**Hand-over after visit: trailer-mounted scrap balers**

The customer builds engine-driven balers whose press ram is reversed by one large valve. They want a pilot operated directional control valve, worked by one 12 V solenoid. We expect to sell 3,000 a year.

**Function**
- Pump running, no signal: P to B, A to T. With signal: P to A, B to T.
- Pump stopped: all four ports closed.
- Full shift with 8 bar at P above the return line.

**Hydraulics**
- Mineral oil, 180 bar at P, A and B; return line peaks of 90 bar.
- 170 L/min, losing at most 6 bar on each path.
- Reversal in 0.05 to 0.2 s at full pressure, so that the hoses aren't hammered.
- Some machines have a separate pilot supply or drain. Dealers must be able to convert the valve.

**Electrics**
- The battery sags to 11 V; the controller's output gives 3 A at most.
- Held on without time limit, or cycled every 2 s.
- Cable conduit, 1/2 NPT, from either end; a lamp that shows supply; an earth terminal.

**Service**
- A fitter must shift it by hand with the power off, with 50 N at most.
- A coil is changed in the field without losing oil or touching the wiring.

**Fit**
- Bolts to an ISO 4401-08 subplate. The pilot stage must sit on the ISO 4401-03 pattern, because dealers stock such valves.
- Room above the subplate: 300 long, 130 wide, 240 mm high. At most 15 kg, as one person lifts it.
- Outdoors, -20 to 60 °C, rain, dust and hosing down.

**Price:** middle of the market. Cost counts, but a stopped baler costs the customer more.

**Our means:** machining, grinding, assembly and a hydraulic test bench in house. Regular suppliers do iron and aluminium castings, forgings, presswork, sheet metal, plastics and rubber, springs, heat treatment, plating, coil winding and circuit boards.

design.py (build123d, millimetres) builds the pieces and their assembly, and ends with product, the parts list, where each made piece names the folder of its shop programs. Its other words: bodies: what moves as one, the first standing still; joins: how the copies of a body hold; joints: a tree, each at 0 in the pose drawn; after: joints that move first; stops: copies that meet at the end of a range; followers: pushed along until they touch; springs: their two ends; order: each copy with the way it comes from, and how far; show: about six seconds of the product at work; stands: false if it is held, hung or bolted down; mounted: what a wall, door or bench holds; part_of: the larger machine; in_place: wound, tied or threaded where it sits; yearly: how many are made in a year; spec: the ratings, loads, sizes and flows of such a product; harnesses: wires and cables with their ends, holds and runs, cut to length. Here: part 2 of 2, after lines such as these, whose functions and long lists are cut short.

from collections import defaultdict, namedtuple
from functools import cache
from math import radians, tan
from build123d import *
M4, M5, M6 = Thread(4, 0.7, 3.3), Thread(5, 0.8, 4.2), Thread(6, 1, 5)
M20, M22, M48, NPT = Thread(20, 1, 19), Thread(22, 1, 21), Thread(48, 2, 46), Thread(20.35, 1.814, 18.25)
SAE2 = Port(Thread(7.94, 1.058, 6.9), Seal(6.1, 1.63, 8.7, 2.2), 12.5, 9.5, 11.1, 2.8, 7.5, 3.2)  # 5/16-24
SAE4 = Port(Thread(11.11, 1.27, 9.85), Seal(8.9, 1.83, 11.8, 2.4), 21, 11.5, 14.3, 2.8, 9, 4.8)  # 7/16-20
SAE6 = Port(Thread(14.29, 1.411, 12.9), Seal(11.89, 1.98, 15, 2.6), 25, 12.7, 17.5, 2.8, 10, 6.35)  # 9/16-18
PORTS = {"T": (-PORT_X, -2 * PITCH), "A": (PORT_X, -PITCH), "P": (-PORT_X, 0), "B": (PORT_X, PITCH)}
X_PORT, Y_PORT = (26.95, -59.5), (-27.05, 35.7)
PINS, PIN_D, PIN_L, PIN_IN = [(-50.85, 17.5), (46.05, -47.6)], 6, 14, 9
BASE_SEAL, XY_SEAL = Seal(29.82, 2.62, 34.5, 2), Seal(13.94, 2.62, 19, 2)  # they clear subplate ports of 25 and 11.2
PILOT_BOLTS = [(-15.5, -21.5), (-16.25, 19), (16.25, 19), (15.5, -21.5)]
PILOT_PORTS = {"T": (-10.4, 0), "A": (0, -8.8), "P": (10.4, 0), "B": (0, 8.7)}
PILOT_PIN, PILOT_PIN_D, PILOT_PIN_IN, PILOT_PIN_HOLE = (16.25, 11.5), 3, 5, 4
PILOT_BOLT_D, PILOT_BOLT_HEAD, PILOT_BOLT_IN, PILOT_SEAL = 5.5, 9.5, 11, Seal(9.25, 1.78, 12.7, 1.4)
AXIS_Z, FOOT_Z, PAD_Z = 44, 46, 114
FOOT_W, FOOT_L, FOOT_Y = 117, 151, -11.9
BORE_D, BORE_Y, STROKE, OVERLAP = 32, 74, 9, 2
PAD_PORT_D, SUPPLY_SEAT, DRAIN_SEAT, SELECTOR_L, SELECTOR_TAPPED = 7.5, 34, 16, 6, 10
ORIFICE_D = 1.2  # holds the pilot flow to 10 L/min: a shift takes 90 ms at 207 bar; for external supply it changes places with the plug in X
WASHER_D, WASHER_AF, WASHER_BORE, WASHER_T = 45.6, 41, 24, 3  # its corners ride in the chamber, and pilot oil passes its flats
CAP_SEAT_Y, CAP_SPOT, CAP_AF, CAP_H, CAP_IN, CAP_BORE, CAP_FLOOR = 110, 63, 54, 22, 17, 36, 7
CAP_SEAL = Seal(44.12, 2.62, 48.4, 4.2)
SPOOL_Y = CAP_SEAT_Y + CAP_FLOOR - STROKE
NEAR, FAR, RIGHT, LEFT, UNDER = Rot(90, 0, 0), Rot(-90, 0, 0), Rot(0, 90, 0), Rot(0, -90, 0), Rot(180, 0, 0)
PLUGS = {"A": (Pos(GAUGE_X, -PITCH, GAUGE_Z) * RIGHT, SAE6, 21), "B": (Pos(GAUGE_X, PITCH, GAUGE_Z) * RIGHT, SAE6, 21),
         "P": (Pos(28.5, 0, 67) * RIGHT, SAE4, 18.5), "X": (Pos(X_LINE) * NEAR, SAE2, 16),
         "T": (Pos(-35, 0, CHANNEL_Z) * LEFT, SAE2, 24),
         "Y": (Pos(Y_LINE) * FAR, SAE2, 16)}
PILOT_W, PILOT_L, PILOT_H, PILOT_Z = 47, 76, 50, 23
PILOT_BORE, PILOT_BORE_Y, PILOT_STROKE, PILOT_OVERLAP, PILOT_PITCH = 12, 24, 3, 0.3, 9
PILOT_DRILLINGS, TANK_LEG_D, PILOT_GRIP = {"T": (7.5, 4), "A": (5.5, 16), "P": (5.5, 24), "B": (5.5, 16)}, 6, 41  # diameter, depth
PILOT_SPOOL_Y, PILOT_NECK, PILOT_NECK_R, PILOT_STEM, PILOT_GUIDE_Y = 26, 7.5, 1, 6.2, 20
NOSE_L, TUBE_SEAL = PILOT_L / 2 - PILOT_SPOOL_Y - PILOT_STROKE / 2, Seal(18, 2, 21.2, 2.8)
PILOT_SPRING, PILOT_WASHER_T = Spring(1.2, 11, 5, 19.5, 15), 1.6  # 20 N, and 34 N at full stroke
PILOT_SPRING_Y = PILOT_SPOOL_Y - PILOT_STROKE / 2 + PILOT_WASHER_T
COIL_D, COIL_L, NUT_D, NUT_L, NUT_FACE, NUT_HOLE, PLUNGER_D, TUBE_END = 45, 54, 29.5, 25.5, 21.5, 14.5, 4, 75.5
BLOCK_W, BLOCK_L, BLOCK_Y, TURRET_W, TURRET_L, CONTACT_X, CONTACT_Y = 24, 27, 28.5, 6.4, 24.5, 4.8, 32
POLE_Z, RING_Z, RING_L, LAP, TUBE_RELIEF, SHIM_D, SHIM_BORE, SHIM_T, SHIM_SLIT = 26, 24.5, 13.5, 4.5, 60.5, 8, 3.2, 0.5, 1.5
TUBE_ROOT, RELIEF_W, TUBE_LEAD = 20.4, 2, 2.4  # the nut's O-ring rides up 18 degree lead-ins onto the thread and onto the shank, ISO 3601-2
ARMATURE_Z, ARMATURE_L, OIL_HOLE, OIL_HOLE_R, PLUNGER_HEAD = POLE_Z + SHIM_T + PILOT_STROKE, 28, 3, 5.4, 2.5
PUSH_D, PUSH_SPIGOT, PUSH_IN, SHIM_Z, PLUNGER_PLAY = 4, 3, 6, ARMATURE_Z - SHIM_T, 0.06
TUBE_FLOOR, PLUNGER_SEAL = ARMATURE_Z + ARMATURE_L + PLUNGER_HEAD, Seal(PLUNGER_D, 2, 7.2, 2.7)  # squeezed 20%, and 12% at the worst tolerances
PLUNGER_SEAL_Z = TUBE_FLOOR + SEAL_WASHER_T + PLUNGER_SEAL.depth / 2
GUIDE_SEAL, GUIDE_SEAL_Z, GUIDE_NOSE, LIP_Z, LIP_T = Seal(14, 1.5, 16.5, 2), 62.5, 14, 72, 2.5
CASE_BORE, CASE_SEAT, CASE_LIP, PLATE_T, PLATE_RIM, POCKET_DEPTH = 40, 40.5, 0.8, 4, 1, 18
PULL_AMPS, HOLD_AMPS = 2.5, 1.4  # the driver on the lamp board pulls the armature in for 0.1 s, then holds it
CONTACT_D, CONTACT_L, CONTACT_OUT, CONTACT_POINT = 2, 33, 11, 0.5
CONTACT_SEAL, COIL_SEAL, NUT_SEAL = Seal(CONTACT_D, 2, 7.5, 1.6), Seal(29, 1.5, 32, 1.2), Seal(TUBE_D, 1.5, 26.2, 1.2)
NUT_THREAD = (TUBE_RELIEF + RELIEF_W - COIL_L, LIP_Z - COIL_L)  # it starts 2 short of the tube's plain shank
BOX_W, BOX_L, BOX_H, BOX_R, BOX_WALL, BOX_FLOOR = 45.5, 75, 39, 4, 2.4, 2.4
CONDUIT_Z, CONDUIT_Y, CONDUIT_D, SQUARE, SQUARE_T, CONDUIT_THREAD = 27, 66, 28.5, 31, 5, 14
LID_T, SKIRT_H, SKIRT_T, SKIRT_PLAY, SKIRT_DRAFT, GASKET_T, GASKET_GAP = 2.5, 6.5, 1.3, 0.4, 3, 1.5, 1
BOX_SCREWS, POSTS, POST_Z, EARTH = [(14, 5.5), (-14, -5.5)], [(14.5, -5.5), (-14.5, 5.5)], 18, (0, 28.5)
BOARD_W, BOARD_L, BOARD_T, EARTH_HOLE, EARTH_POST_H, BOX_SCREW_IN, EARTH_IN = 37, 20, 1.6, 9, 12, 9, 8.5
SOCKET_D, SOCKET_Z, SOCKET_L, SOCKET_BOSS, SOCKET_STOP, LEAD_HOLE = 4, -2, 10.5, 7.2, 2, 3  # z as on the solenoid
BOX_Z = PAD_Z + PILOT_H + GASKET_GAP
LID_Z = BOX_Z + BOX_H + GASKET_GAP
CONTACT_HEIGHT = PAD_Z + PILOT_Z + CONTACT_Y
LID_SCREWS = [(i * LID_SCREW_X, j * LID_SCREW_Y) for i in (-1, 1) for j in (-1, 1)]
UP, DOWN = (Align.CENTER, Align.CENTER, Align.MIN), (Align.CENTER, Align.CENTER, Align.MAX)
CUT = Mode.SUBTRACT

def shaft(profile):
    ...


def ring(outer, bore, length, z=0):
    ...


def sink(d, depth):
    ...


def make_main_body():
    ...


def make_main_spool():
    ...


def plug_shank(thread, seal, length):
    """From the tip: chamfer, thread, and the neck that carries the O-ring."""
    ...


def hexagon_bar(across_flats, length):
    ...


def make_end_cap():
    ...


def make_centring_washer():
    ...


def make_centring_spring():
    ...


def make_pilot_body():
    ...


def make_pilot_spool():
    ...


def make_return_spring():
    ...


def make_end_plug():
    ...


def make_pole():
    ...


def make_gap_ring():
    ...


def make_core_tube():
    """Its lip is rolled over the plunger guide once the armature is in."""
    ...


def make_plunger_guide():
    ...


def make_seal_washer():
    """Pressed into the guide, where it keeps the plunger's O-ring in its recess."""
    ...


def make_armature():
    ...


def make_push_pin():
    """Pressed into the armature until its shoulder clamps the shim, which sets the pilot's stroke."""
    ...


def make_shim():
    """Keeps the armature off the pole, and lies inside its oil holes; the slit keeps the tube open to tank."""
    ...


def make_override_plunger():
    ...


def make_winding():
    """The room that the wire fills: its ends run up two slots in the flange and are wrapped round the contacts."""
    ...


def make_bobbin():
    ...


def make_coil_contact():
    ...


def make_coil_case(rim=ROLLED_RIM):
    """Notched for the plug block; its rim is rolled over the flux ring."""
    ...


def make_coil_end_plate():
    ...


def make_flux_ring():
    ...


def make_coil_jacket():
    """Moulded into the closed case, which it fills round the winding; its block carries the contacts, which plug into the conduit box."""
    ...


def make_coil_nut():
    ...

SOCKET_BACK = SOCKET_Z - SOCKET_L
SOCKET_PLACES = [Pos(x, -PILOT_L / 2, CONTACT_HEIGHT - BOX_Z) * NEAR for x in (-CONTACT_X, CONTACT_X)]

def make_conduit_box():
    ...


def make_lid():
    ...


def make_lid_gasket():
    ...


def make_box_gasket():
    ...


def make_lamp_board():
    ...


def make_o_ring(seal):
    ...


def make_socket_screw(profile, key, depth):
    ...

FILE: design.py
def make_port_plug(port):
    head = [(port.head, 0), (port.head, port.high - 0.4), (port.head - 0.8, port.high)]
    return make_socket_screw(plug_shank(port.thread, port.seal, port.shank) + head, port.key, 4)


def make_selector_plug():
    """Without the taper of its thread"""
    return make_socket_screw([(M6.d - 1.2, -SELECTOR_L), (M6.d, 0.6 - SELECTOR_L), (M6.d, 0)], 3, 2.5)


def make_orifice_plug():
    with BuildPart() as plug:
        add(make_selector_plug())
        Hole(ORIFICE_D / 2)
    return plug.part


def make_pan_screw(d, length, head, high):
    with BuildPart() as screw:
        Cylinder(head / 2, high, align=UP)
        fillet(screw.edges().sort_by(Axis.Z)[-1], 0.55 * high)
        Cylinder(d / 2, length, align=DOWN)
        with Locations((0, 0, high)), PolarLocations(0, 2, angular_range=180):
            Box(d, d / 4, high, mode=CUT)
    return screw.part


def make_spring_pin(d, length):
    with BuildPart() as pin:
        add(shaft([(0.8 * d, 0), (d, 0.1 * d), (d, length - 0.1 * d), (0.8 * d, length)]))
        Hole(0.3 * d)
        Box(d, 0.1 * d, length, align=(Align.MIN, Align.CENTER, Align.MIN), mode=CUT)
    return pin.part


def make_socket_contact():
    """Without its barbs and the spring basket in its bore"""
    with BuildPart() as socket:
        add(shaft([(SOCKET_D, 0), (SOCKET_D, -SOCKET_L), (2, -SOCKET_L), (2, -SOCKET_L - SOCKET_STOP)]))
        CounterSinkHole(CONTACT_D / 2, SOCKET_D / 2 - 0.2, SOCKET_L - 1, 90)
    return socket.part


def make_earth_post():
    with BuildPart() as post:
        with Locations((0, 0, EARTH_POST_H / 2)):
            add(hexagon_bar(7, EARTH_POST_H / 2))
        Cylinder(M4.d / 2, 6, align=DOWN)
        with Locations((0, 0, EARTH_POST_H)):
            sink(M4.d, EARTH_IN)
    return post.part


# ---- Places in the product

BASE_Z = PIN_L - PIN_IN
BASE, PAD, BOX, LID = (Pos(0, 0, BASE_Z + z) for z in (0, PAD_Z, BOX_Z, LID_Z))
MAIN_HEIGHT, PILOT_HEIGHT = BASE_Z + AXIS_Z, BASE_Z + PAD_Z + PILOT_Z
MAIN_ENDS = [Pos(0, 0, MAIN_HEIGHT) * end for end in (NEAR, FAR)]
PILOT_AXIS = Pos(0, 0, PILOT_HEIGHT) * FAR
SOLENOID = Pos(0, -PILOT_L / 2, PILOT_HEIGHT) * NEAR
SPRING_END = PILOT_AXIS * Pos(0, 0, PILOT_L / 2)
SEATS = {size: [BASE * seat for seat, port, _ in PLUGS.values() if port == size] for size in (SAE2, SAE4, SAE6)}
CONTACTS = [Pos(x, 0, 0) for x in (-CONTACT_X, CONTACT_X)]
EARTH_SEAT = PAD * Pos(*EARTH, PILOT_H + 0.8)

if __name__ == "__main__":
    cap, washer, spring = make_end_cap(), make_centring_washer(), make_centring_spring()
    pilot_screw = make_socket_screw([(5, -50), (5, 0), (8.5, 0), (8.5, 5)], 4, 2.75)
    conduit_plug = make_socket_screw([(NPT.d, -12), (NPT.d, -1.7), (18, 0)], 9.5, 8)
    assembly = Compound(children=[
        BASE * make_main_body(),  # Main body-1
        MAIN_ENDS[1] * make_main_spool(),  # Main spool-1
        *[end * Pos(0, 0, BORE_Y) * washer for end in MAIN_ENDS],  # Centring washer
        *[end * Pos(0, 0, BORE_Y + WASHER_T) * spring for end in MAIN_ENDS],  # Centring spring
        *[end * Pos(0, 0, CAP_SEAT_Y) * Rot(0, 0, 30) * cap for end in MAIN_ENDS],  # End cap
        *[end * Pos(0, 0, CAP_SEAT_Y - CAP_SEAL.depth / 2) * make_o_ring(CAP_SEAL) for end in MAIN_ENDS],  # Cap O-ring
        *[seat * make_port_plug(SAE6) for seat in SEATS[SAE6]],  # Gauge plug
        *[seat * Pos(0, 0, -SAE6.seal.depth / 2) * make_o_ring(SAE6.seal) for seat in SEATS[SAE6]],  # Gauge plug O-ring
        SEATS[SAE4][0] * make_port_plug(SAE4),  # Supply plug-1
        SEATS[SAE4][0] * Pos(0, 0, -SAE4.seal.depth / 2) * make_o_ring(SAE4.seal),  # Supply plug O-ring-1
        *[seat * make_port_plug(SAE2) for seat in SEATS[SAE2]],  # Line plug
        *[seat * Pos(0, 0, -SAE2.seal.depth / 2) * make_o_ring(SAE2.seal) for seat in SEATS[SAE2]],  # Line plug O-ring
        *[BASE * Pos(*place, XY_SEAL.depth) * UNDER * make_selector_plug() for place in (X_PORT, Y_PORT)],  # Selector plug
        PAD * Pos(*PILOT_PORTS["P"], -SUPPLY_SEAT) * make_orifice_plug(),  # Orifice plug-1
        *[Pos(*place) * make_spring_pin(PIN_D, PIN_L) for place in PINS],  # Locating pin
        *[BASE * Pos(*place, BASE_SEAL.depth - BASE_SEAL.cord / 2) * make_o_ring(BASE_SEAL) for place in PORTS.values()],  # Base O-ring
        *[BASE * Pos(*place, XY_SEAL.depth - XY_SEAL.cord / 2) * make_o_ring(XY_SEAL) for place in (X_PORT, Y_PORT)],  # Small base O-ring
        PAD * make_pilot_body(),  # Pilot body-1
        *[PAD * Pos(*place, PILOT_SEAL.depth / 2) * make_o_ring(PILOT_SEAL) for place in PILOT_PORTS.values()],  # Pilot O-ring
        *[PAD * Pos(*place, PILOT_GRIP) * pilot_screw for place in PILOT_BOLTS],  # Pilot screw
        PAD * Pos(*PILOT_PIN, PILOT_PIN_IN - 8) * make_spring_pin(PILOT_PIN_D, 8),  # Pilot pin-1
        PILOT_AXIS * Pos(0, 0, -PILOT_STROKE / 2) * make_pilot_spool(),  # Pilot spool-1
        PILOT_AXIS * Pos(0, 0, PILOT_SPRING_Y - PILOT_WASHER_T) * ring(12, 6.4, PILOT_WASHER_T),  # Pilot washer-1
        PILOT_AXIS * Pos(0, 0, PILOT_SPRING_Y) * make_return_spring(),  # Return spring-1
        SPRING_END * make_end_plug(),  # End plug-1
        *[end * Pos(0, 0, -TUBE_SEAL.depth / 2) * make_o_ring(TUBE_SEAL) for end in (SOLENOID, SPRING_END)],  # Tube O-ring
        SOLENOID * make_pole(),  # Pole-1
        SOLENOID * Pos(0, 0, RING_Z) * make_gap_ring(),  # Gap ring-1
        SOLENOID * make_core_tube(),  # Core tube-1
        SOLENOID * make_plunger_guide(),  # Plunger guide-1
        SOLENOID * Pos(0, 0, GUIDE_SEAL_Z) * make_o_ring(GUIDE_SEAL),  # Guide O-ring-1
        SOLENOID * make_push_pin(),  # Push pin-1
        SOLENOID * Pos(0, 0, SHIM_Z) * make_shim(),  # Shim-1
        SOLENOID * Pos(0, 0, ARMATURE_Z) * make_armature(),  # Armature-1
        SOLENOID * make_override_plunger(),  # Override plunger-1
        SOLENOID * Pos(0, 0, TUBE_FLOOR) * make_seal_washer(),  # Seal washer-1
        SOLENOID * Pos(0, 0, PLUNGER_SEAL_Z) * make_o_ring(PLUNGER_SEAL),  # Plunger O-ring-1
        SOLENOID * make_bobbin(),  # Bobbin-1
        SOLENOID * make_winding(),  # Winding-1
        *[SOLENOID * side * make_coil_contact() for side in CONTACTS],  # Coil contact
        *[SOLENOID * side * Pos(0, CONTACT_Y, -CONTACT_SEAL.depth / 2) * make_o_ring(CONTACT_SEAL) for side in CONTACTS],  # Contact O-ring
        SOLENOID * make_coil_jacket(),  # Coil jacket-1
        SOLENOID * make_coil_case(),  # Coil case-1
        SOLENOID * Pos(0, 0, COIL_L - PLATE_T) * make_coil_end_plate(),  # Coil end plate-1
        SOLENOID * make_flux_ring(),  # Flux ring-1
        SOLENOID * Pos(0, 0, COIL_SEAL.depth / 2) * make_o_ring(COIL_SEAL),  # Coil O-ring-1
        SOLENOID * Pos(0, 0, COIL_L + NUT_SEAL.depth / 2) * make_o_ring(NUT_SEAL),  # Nut O-ring-1
        SOLENOID * Pos(0, 0, COIL_L) * make_coil_nut(),  # Coil nut-1
        PAD * Pos(0, 0, PILOT_H) * make_box_gasket(),  # Box gasket-1
        BOX * make_conduit_box(),  # Conduit box-1
        *[BOX * place * Pos(0, 0, SOCKET_Z) * make_socket_contact() for place in SOCKET_PLACES],  # Socket contact
        *[BOX * Pos(*place, BOX_FLOOR) * ring(10, 5.3, 1) for place in BOX_SCREWS],  # Box washer
        *[BOX * Pos(*place, BOX_FLOOR + 1) * make_pan_screw(5, 12, 9.5, 3.7) for place in BOX_SCREWS],  # Box screw, thread lock
        *[BOX * Pos(*place, BOX_H) * ring(4, 3, 6, -6) for place in LID_SCREWS],  # Insert
        *[BOX * Pos(0, 0, CONDUIT_Z) * end * Pos(0, 0, CONDUIT_Y) * conduit_plug for end in (NEAR, FAR)],  # Conduit plug
        EARTH_SEAT * ring(8, 4.3, 0.8, -0.8),  # Earth washer-1
        EARTH_SEAT * make_earth_post(),  # Earth post-1
        EARTH_SEAT * Pos(0, 0, EARTH_POST_H + 0.8) * ring(8, 4.3, 0.8, -0.8),  # Earth washer-2
        EARTH_SEAT * Pos(0, 0, EARTH_POST_H + 0.8) * make_pan_screw(4, 8, 8, 3.1),  # Earth screw-1
        BOX * Pos(0, 0, POST_Z) * make_lamp_board(),  # Lamp board-1
        *[BOX * Pos(*place, POST_Z + BOARD_T) * make_pan_screw(2.9, 9.5, 5.5, 2.4) for place in POSTS],  # Board screw
        BOX * Pos(0, 0, BOX_H) * make_lid_gasket(),  # Lid gasket-1
        LID * make_lid(),  # Lid-1
        *[LID * Pos(*place, LID_T) * make_pan_screw(3, 8, 5.6, 2.4) for place in LID_SCREWS],  # Lid screw
    ])


def made(name, material, finish, *threads, **more):
    entry = {"folder": name.lower().replace(" ", "_"), "material": material, "finish": finish, **more}
    return {name: entry | {"threads": list(threads)} if threads else entry}


def thread(size, male, start, end):
    return {"male": male, "d": size.d, "pitch": size.pitch, "from": start, "to": end}


def male(size, z0, z1):
    return thread(size, True, [0, 0, z0], [0, 0, z1])


def o_ring(seal, rubber="NBR"):
    return {"bought": f"ORING {seal.bore}x{seal.cord}", "material": "rubber " + rubber}


def copies(name, count):
    return [f"{name}-{k + 1}" for k in range(count)]


def put(names, way, travel):
    return {"put": [names] if isinstance(names, str) else names, "from": way, "travel": travel}


def sealed(plug, seal, way, travel):
    """The O-ring is rolled onto the plug, then both are screwed in."""
    return [{"group": plug, "steps": [{"put": [plug]}, put(seal, [-v for v in way], 20)]}, put("@" + plug, way, travel)]


def slide(name, moves, z, low, high, **more):
    return {"name": name, "type": "slide", "on": "frame", "moves": moves, "at": [0, 0, z], "axis": [0, 1, 0], "range": [low, high], **more}


def flow(inlet, outlet, shift):
    return {"of": "mineral oil", "bar": 207, "in": [*PORTS[inlet], 6], "out": [*PORTS[outlet], 6], "open": {"main": shift}, "shut": {"main": 0}}


def pilot_flow(port, side, shift):
    """Between a port of the base and an end chamber."""
    return {"of": "mineral oil", "bar": 207, "in": [*PORTS[port], 6], "out": [0, side * (BORE_Y + 14), MAIN_HEIGHT - 20],
            "open": {"override": shift}, "shut": {"override": PILOT_STROKE - shift}}


ABOVE, BELOW, FRONT, BACK, SIDE = [0, 0, 1], [0, 0, -1], [0, -1, 0], [0, 1, 0], [1, 0, 0]
IRON, CASE_STEEL, FREE_STEEL, MILD_STEEL = "cast iron GJL-300", "case-hardening steel 16MnCr5", "free-cutting steel 11SMnPb30", "mild steel S235"
NYLON, PHOSPHATED = "PA6-GF30 V0", "#403b35 phosphate"
COIL_PLASTIC = "PPS-GF40"  # the winding runs at up to 120 C
YELLOW_ZINC = "brass"  # the colour of yellow passivated zinc
SPONGE = "foam"  # closed-cell nitrile sponge

product = {
    "name": "Pilot operated directional control valve NG25",
    "yearly": 3000,
    "pieces": {
        **made("Main body", IRON, PHOSPHATED, *[thread(M48, False, [0, s * (CAP_SEAT_Y - CAP_SEAL.depth), AXIS_Z], [0, s * (CAP_SEAT_Y - CAP_IN - 4), AXIS_Z]) for s in (-1, 1)]),
        **made("Main spool", CASE_STEEL, "steel"),
        **made("Centring washer", MILD_STEEL, "steel"),
        **made("Centring spring", "spring steel", "steel"),
        **made("End cap", FREE_STEEL, "blackened steel", male(M48, -CAP_SEAL.depth, -CAP_IN)),
        **made("Pilot body", IRON, PHOSPHATED, *[thread(M20, False, [0, s * (PILOT_L / 2 - TUBE_SEAL.depth), PILOT_Z], [0, s * PILOT_SPOOL_Y, PILOT_Z]) for s in (-1, 1)]),
        **made("Pilot spool", CASE_STEEL, "steel"),
        **made("Return spring", "spring steel", "steel"),
        **made("End plug", FREE_STEEL, "blackened steel", male(M20, -TUBE_SEAL.depth, -NOSE_L)),
        **made("Pole", MILD_STEEL, YELLOW_ZINC, male(M20, -TUBE_SEAL.depth, -NOSE_L)),
        **made("Gap ring", "stainless steel 304", "stainless steel"),
        **made("Core tube", MILD_STEEL, YELLOW_ZINC, male(M22, TUBE_RELIEF + RELIEF_W, LIP_Z), set=True),
        **made("Plunger guide", FREE_STEEL, YELLOW_ZINC),
        **made("Push pin", "stainless steel 303", "stainless steel"),
        **made("Shim", "brass C260", "brass"),
        **made("Armature", FREE_STEEL, "nickel"),
        **made("Override plunger", "brass C360", "brass"),
        **made("Seal washer", "brass C360", "brass"),
        **made("Bobbin", COIL_PLASTIC, "black plastic"),
        **made("Winding", "copper winding", "copper"),
        **made("Coil contact", "nickel silver", "nickel"),
        **made("Coil jacket", COIL_PLASTIC, "black plastic"),
        **made("Coil case", MILD_STEEL, "zinc steel", set=True),
        **made("Coil end plate", MILD_STEEL, "zinc steel"),
        **made("Flux ring", MILD_STEEL, "zinc steel"),
        **made("Coil nut", NYLON, "black plastic", thread(M22, False, [0, 0, NUT_THREAD[0]], [0, 0, NUT_THREAD[1]])),
        **made("Box gasket", SPONGE, "black rubber"),
        **made("Conduit box", NYLON, "black plastic", *[thread(NPT, False, [0, s * CONDUIT_Y, CONDUIT_Z], [0, s * (CONDUIT_Y - CONDUIT_THREAD), CONDUIT_Z]) for s in (-1, 1)]),
        **made("Lamp board", "FR4", "green plastic"),
        **made("Lid gasket", SPONGE, "black rubber"),
        **made("Lid", "PSU", "#c9a24e clear plastic"),
        **{name: {"bought": f"hollow hex plug SAE J514 {size}", "material": "steel", "finish": "zinc steel", "threads": [male(port.thread, -port.seal.depth, -port.shank)]}
           for name, size, port in (("Gauge plug", "9/16-18", SAE6), ("Supply plug", "7/16-20", SAE4), ("Line plug", "5/16-24", SAE2))},
        "Selector plug": {"bought": "socket taper plug M6 with thread sealant", "material": "steel", "finish": "blackened steel", "threads": [male(M6, 0, -SELECTOR_L)]},
        "Orifice plug": {"bought": f"socket taper plug M6 with thread sealant, drilled {ORIFICE_D}", "material": "brass", "finish": "brass", "threads": [male(M6, 0, -SELECTOR_L)]},
        "Conduit plug": {"bought": "socket plug 1/2-14 NPT", "material": "PA6", "finish": "black plastic", "threads": [male(NPT, -1.7, -12)]},
        # The O-rings that hold oil are 90 Shore A
        "Cap O-ring": o_ring(CAP_SEAL), "Gauge plug O-ring": o_ring(SAE6.seal), "Supply plug O-ring": o_ring(SAE4.seal), "Line plug O-ring": o_ring(SAE2.seal),
        "Base O-ring": o_ring(BASE_SEAL), "Small base O-ring": o_ring(XY_SEAL), "Pilot O-ring": o_ring(PILOT_SEAL),
        "Tube O-ring": o_ring(TUBE_SEAL), "Plunger O-ring": o_ring(PLUNGER_SEAL), "Nut O-ring": o_ring(NUT_SEAL, "FKM"),
        "Guide O-ring": o_ring(GUIDE_SEAL), "Contact O-ring": o_ring(CONTACT_SEAL, "FKM"), "Coil O-ring": o_ring(COIL_SEAL, "FKM"),
        "Locating pin": {"bought": f"slotted spring pin ISO 8752 {PIN_D}x{PIN_L}", "material": "spring steel"},
        "Pilot pin": {"bought": f"slotted spring pin ISO 8752 {PILOT_PIN_D}x8", "material": "spring steel"},
        "Socket contact": {"bought": f"barbed press-in socket contact {SOCKET_D} x {SOCKET_L} for {CONTACT_D} mm pins, solder cup, 10 A", "material": "brass", "finish": "brass"},
        "Earth post": {"bought": f"hexagon spacer M4 x {EARTH_POST_H}, male and female", "material": "brass", "finish": "brass",
                       "threads": [male(M4, 0, -6), thread(M4, False, [0, 0, EARTH_POST_H], [0, 0, EARTH_POST_H - EARTH_IN])]},
        "Pilot washer": {"bought": "ISO7089 M6"},
        "Earth washer": {"bought": "serrated lock washer DIN 6798 A 4.3", "material": "spring steel", "finish": "zinc steel"},  # its teeth, which cut the phosphate
        "Pilot screw": {"bought": "ISO4762 M5x50", "finish": "blackened steel"},  # class 12.9
        "Earth screw": {"bought": "ISO7045 M4x8"},
        "Box screw, thread lock": {"bought": "ISO7045 M5x12"}, "Box washer": {"bought": "ISO7089 M5"}, "Lid screw": {"bought": "ISO7045 M3x8"},
        "Board screw": {"bought": "TAPPING 2.9x9.5"}, "Insert": {"bought": "INSERT M3x6"},
    },
    "bodies": {"frame": ["Main body-1"], "main spool": ["Main spool-1"],
               # Only the inner end of a centring spring moves with its washer
               "near washer": ["Centring washer-1", "Centring spring-1"], "far washer": ["Centring washer-2", "Centring spring-2"],
               "plunger": ["Override plunger-1"], "armature": ["Armature-1", "Push pin-1", "Shim-1"],
               "pilot spool": ["Pilot spool-1", "Pilot washer-1"]},
    "joins": [
        *[[name, "Main body-1", "press"] for name in copies("Locating pin", 2) + copies("Base O-ring", 4) + copies("Small base O-ring", 2)],
        ["Pilot pin-1", "Pilot body-1", "press"], ["Push pin-1", "Armature-1", "press"],
        ["Gap ring-1", "Core tube-1", "braze"], ["Gap ring-1", "Pole-1", "braze"],  # copper fills both laps
        ["Core tube-1", "Plunger guide-1", "stake"],
        ["Seal washer-1", "Plunger guide-1", "press"], ["Plunger O-ring-1", "Plunger guide-1", "press"],
        ["Winding-1", "Bobbin-1", "linked"],
        *[[name, "Bobbin-1", "press"] for name in copies("Coil contact", 2)],
        *[[name, "Winding-1", "weld"] for name in copies("Coil contact", 2)],  # the wraps are resistance welded, and bear the jacket's melt
        *[["Coil jacket-1", name, "overmould"] for name in ["Bobbin-1", "Winding-1", *copies("Coil contact", 2), "Coil case-1", "Coil end plate-1", "Flux ring-1"]],
        ["Coil end plate-1", "Coil case-1", "press"], ["Coil case-1", "Flux ring-1", "stake"],
        *[[name, "Conduit box-1", "press"] for name in copies("Socket contact", 2)],
        *[[name, "Conduit box-1", "press"] for name in copies("Insert", 4)],  # knurled and set with heat
    ],
    "joints": [
        slide("override", "plunger", PILOT_HEIGHT, 0, PILOT_STROKE),
        slide("armature", "armature", PILOT_HEIGHT, 0, PILOT_STROKE),
        slide("pilot", "pilot spool", PILOT_HEIGHT, 0, PILOT_STROKE),
        slide("main", "main spool", MAIN_HEIGHT, -STROKE, STROKE, holds_by="load"),  # pilot oil moves and holds it; without pressure the springs centre it
        slide("near washer", "near washer", MAIN_HEIGHT, -STROKE, 0),
        slide("far washer", "far washer", MAIN_HEIGHT, 0, STROKE),
    ],
    "followers": [
        {"joint": "armature", "between": ["Armature-1", "Override plunger-1"], "toward": -1},
        {"joint": "pilot", "between": ["Pilot spool-1", "Push pin-1"], "toward": -1},
        {"joint": "near washer", "between": ["Centring washer-1", "Main spool-1"], "toward": 1},
        {"joint": "far washer", "between": ["Centring washer-2", "Main spool-1"], "toward": -1},
    ],
    "stops": [
        {"joint": "override", "at": 0, "between": ["Override plunger-1", "Plunger guide-1"]},
        {"joint": "armature", "at": PILOT_STROKE, "between": ["Shim-1", "Pole-1"]},
        {"joint": "main", "at": -STROKE, "between": ["Main spool-1", "End cap-1"]},
        {"joint": "main", "at": STROKE, "between": ["Main spool-1", "End cap-2"]},
    ],
    "springs": [
        *[{"copy": f"Centring spring-{k}", "from": [body, [0, s * (BORE_Y + WASHER_T), MAIN_HEIGHT]], "to": ["frame", [0, s * (SPOOL_Y + STROKE), MAIN_HEIGHT]]}
          for k, body, s in ((1, "near washer", -1), (2, "far washer", 1))],
        {"copy": "Return spring-1", "from": ["pilot spool", [0, PILOT_SPRING_Y, PILOT_HEIGHT]], "to": ["frame", [0, PILOT_SPRING_Y + PILOT_SPRING.fitted, PILOT_HEIGHT]]},
    ],
    "order": [
        {"put": ["Main body-1"]},
        put(copies("Selector plug", 2) + copies("Locating pin", 2), BELOW, 15), put("Orifice plug-1", ABOVE, 45),
        *[step for k in (1, 2) for step in sealed(f"Gauge plug-{k}", f"Gauge plug O-ring-{k}", SIDE, 40)],
        *sealed("Supply plug-1", "Supply plug O-ring-1", SIDE, 45),
        *[step for k, way in ((1, FRONT), (2, [-1, 0, 0]), (3, BACK)) for step in sealed(f"Line plug-{k}", f"Line plug O-ring-{k}", way, 50)],
        put("Main spool-1", FRONT, 225),
        put("Centring washer-1", FRONT, 45), put("Centring spring-1", FRONT, 45), *sealed("End cap-1", "Cap O-ring-1", FRONT, 30),
        put("Centring washer-2", BACK, 45), put("Centring spring-2", BACK, 45), *sealed("End cap-2", "Cap O-ring-2", BACK, 30),
        {"group": "guide", "steps": [{"put": ["Plunger guide-1"]}, put("Guide O-ring-1", BACK, 10), put("Plunger O-ring-1", BACK, 10),
                                     put("Seal washer-1", BACK, 10), put("Override plunger-1", BACK, 20)]},
        {"group": "armature", "steps": [{"put": ["Armature-1"]}, put("Shim-1", BACK, 10), put("Push pin-1", BACK, 15)]},
        {"group": "brazed tube", "steps": [{"put": ["Pole-1"]}, put("Gap ring-1", FRONT, 10), put("Core tube-1", FRONT, 10)]},  # then bored and plated, empty
        {"group": "tube", "steps": [{"put": ["@brazed tube"]}, put("@armature", FRONT, 90), put("@guide", FRONT, 20), put("Tube O-ring-1", BACK, 15)]},
        {"group": "pilot", "steps": [
            {"put": ["Pilot body-1"]}, put(["Pilot pin-1", *copies("Pilot O-ring", 4)], BELOW, 10), put("@tube", FRONT, 15),
            put("Pilot spool-1", BACK, 70), put("Pilot washer-1", BACK, 20), put("Return spring-1", BACK, 20),
            *sealed("End plug-1", "Tube O-ring-2", BACK, 20)]},
        put("@pilot", ABOVE, 10), put(copies("Pilot screw", 4), ABOVE, 65),
        {"group": "box", "steps": [{"put": ["Conduit box-1"]}, put(copies("Insert", 4), ABOVE, 10), put(copies("Socket contact", 2), FRONT, 15)]},
        put("Box gasket-1", ABOVE, 10), put("@box", ABOVE, 10), put([*copies("Box washer", 2), "Earth washer-1"], ABOVE, 50),
        put([*copies("Box screw, thread lock", 2), "Earth post-1"], ABOVE, 50), put("Earth washer-2", ABOVE, 50), put("Earth screw-1", ABOVE, 50),
        {"group": "coil", "steps": [
            {"put": ["Bobbin-1"]}, {"put": ["Winding-1"], "in_place": "wound"}, put(copies("Coil contact", 2), FRONT, 20),
            put("Coil case-1", FRONT, 55), put("Coil end plate-1", FRONT, 10), put("Flux ring-1", BACK, 20),
            put("Coil jacket-1", FRONT, 55),  # it is moulded in place
            put([*copies("Contact O-ring", 2), "Coil O-ring-1"], BACK, 15)]},
        put("@coil", FRONT, 90), put("Nut O-ring-1", FRONT, 25), put("Coil nut-1", FRONT, 25),
        put("Lamp board-1", ABOVE, 30), put(copies("Board screw", 2), ABOVE, 35),
        put("Lid gasket-1", ABOVE, 10), put("Lid-1", ABOVE, 15), put(copies("Lid screw", 4), ABOVE, 15),
        put("Conduit plug-1", FRONT, 15), put("Conduit plug-2", BACK, 15),
        put(copies("Base O-ring", 4) + copies("Small base O-ring", 2), BELOW, 10),
    ],
    "harnesses": [{
        "name": "Coil leads", "after": "Socket contact-2",
        # Each lead is soldered to its socket and threaded through the pocket as that is pressed in; the housing goes on afterwards
        "ends": {"board": {"board": "Lamp board-1", "ref": "J2", "fitted_in_place": True, "after": "Board screw-2"},
                 **{name: {"on": copy, "by": "solder", "at": [x, SOCKET_STOP - SOCKET_BACK - PILOT_L / 2, BASE_Z + CONTACT_HEIGHT], "out": BACK}
                    for name, copy, x in (("minus", "Socket contact-1", -CONTACT_X), ("plus", "Socket contact-2", CONTACT_X))}},
        "runs": [["board", 55, "plus"], ["board", 55, "minus"]],
        "wires": [["+12V", "board.1", "plus.1", "AWG22 red", PULL_AMPS], ["COIL", "board.2", "minus.1", "AWG22 black", PULL_AMPS]],
    }],
    "show": [
        {"move": {"main": STROKE}, "seconds": 1}, {"light": True, "seconds": 0.5}, {"move": {"override": PILOT_STROKE}, "seconds": 0.8},
        {"move": {"main": -STROKE}, "seconds": 1.3}, {"light": False, "seconds": 0.3}, {"move": {"override": 0}, "seconds": 0.8},
        {"move": {"main": STROKE}, "seconds": 1.3},
    ],
    "stands": False, "mounted": ["Main body-1"], "part_of": "hydraulic machine with an NG25 subplate",
    "spec": {
        "size": [FOOT_W, 2 * (CAP_SEAT_Y + CAP_H), 215], "grams": 13000, "volts": 12, "watts": 30, "celsius": [-20, 60],
        "mates": [["Main body-1", "NG6 subplate", [0, 0, BASE_Z + PAD_Z], ABOVE], ["Pilot body-1", "NG6 valve", [0, 0, BASE_Z + PAD_Z], ABOVE], ["Conduit box-1", "1/2 NPT"]],
        "loads": [{"in": "Main body-1", "bar": 207}, {"in": "Pilot body-1", "bar": 207}, {"in": "End cap-1", "bar": 207},
                  *[{"in": name, "bar": 207} for name in ("Core tube-1", "Gap ring-1", "Pole-1", "Plunger guide-1", "End plug-1")]],  # these see port T
        "work": [{"drive": "override", "by": "hand", "out": "pilot", "travel": PILOT_STROKE}],
        "flows": [flow("P", "B", STROKE), flow("A", "T", STROKE), flow("P", "A", -STROKE), flow("B", "T", -STROKE),
                  pilot_flow("P", -1, 0), pilot_flow("T", 1, 0), pilot_flow("P", 1, PILOT_STROKE), pilot_flow("T", -1, PILOT_STROKE)],
    },
}
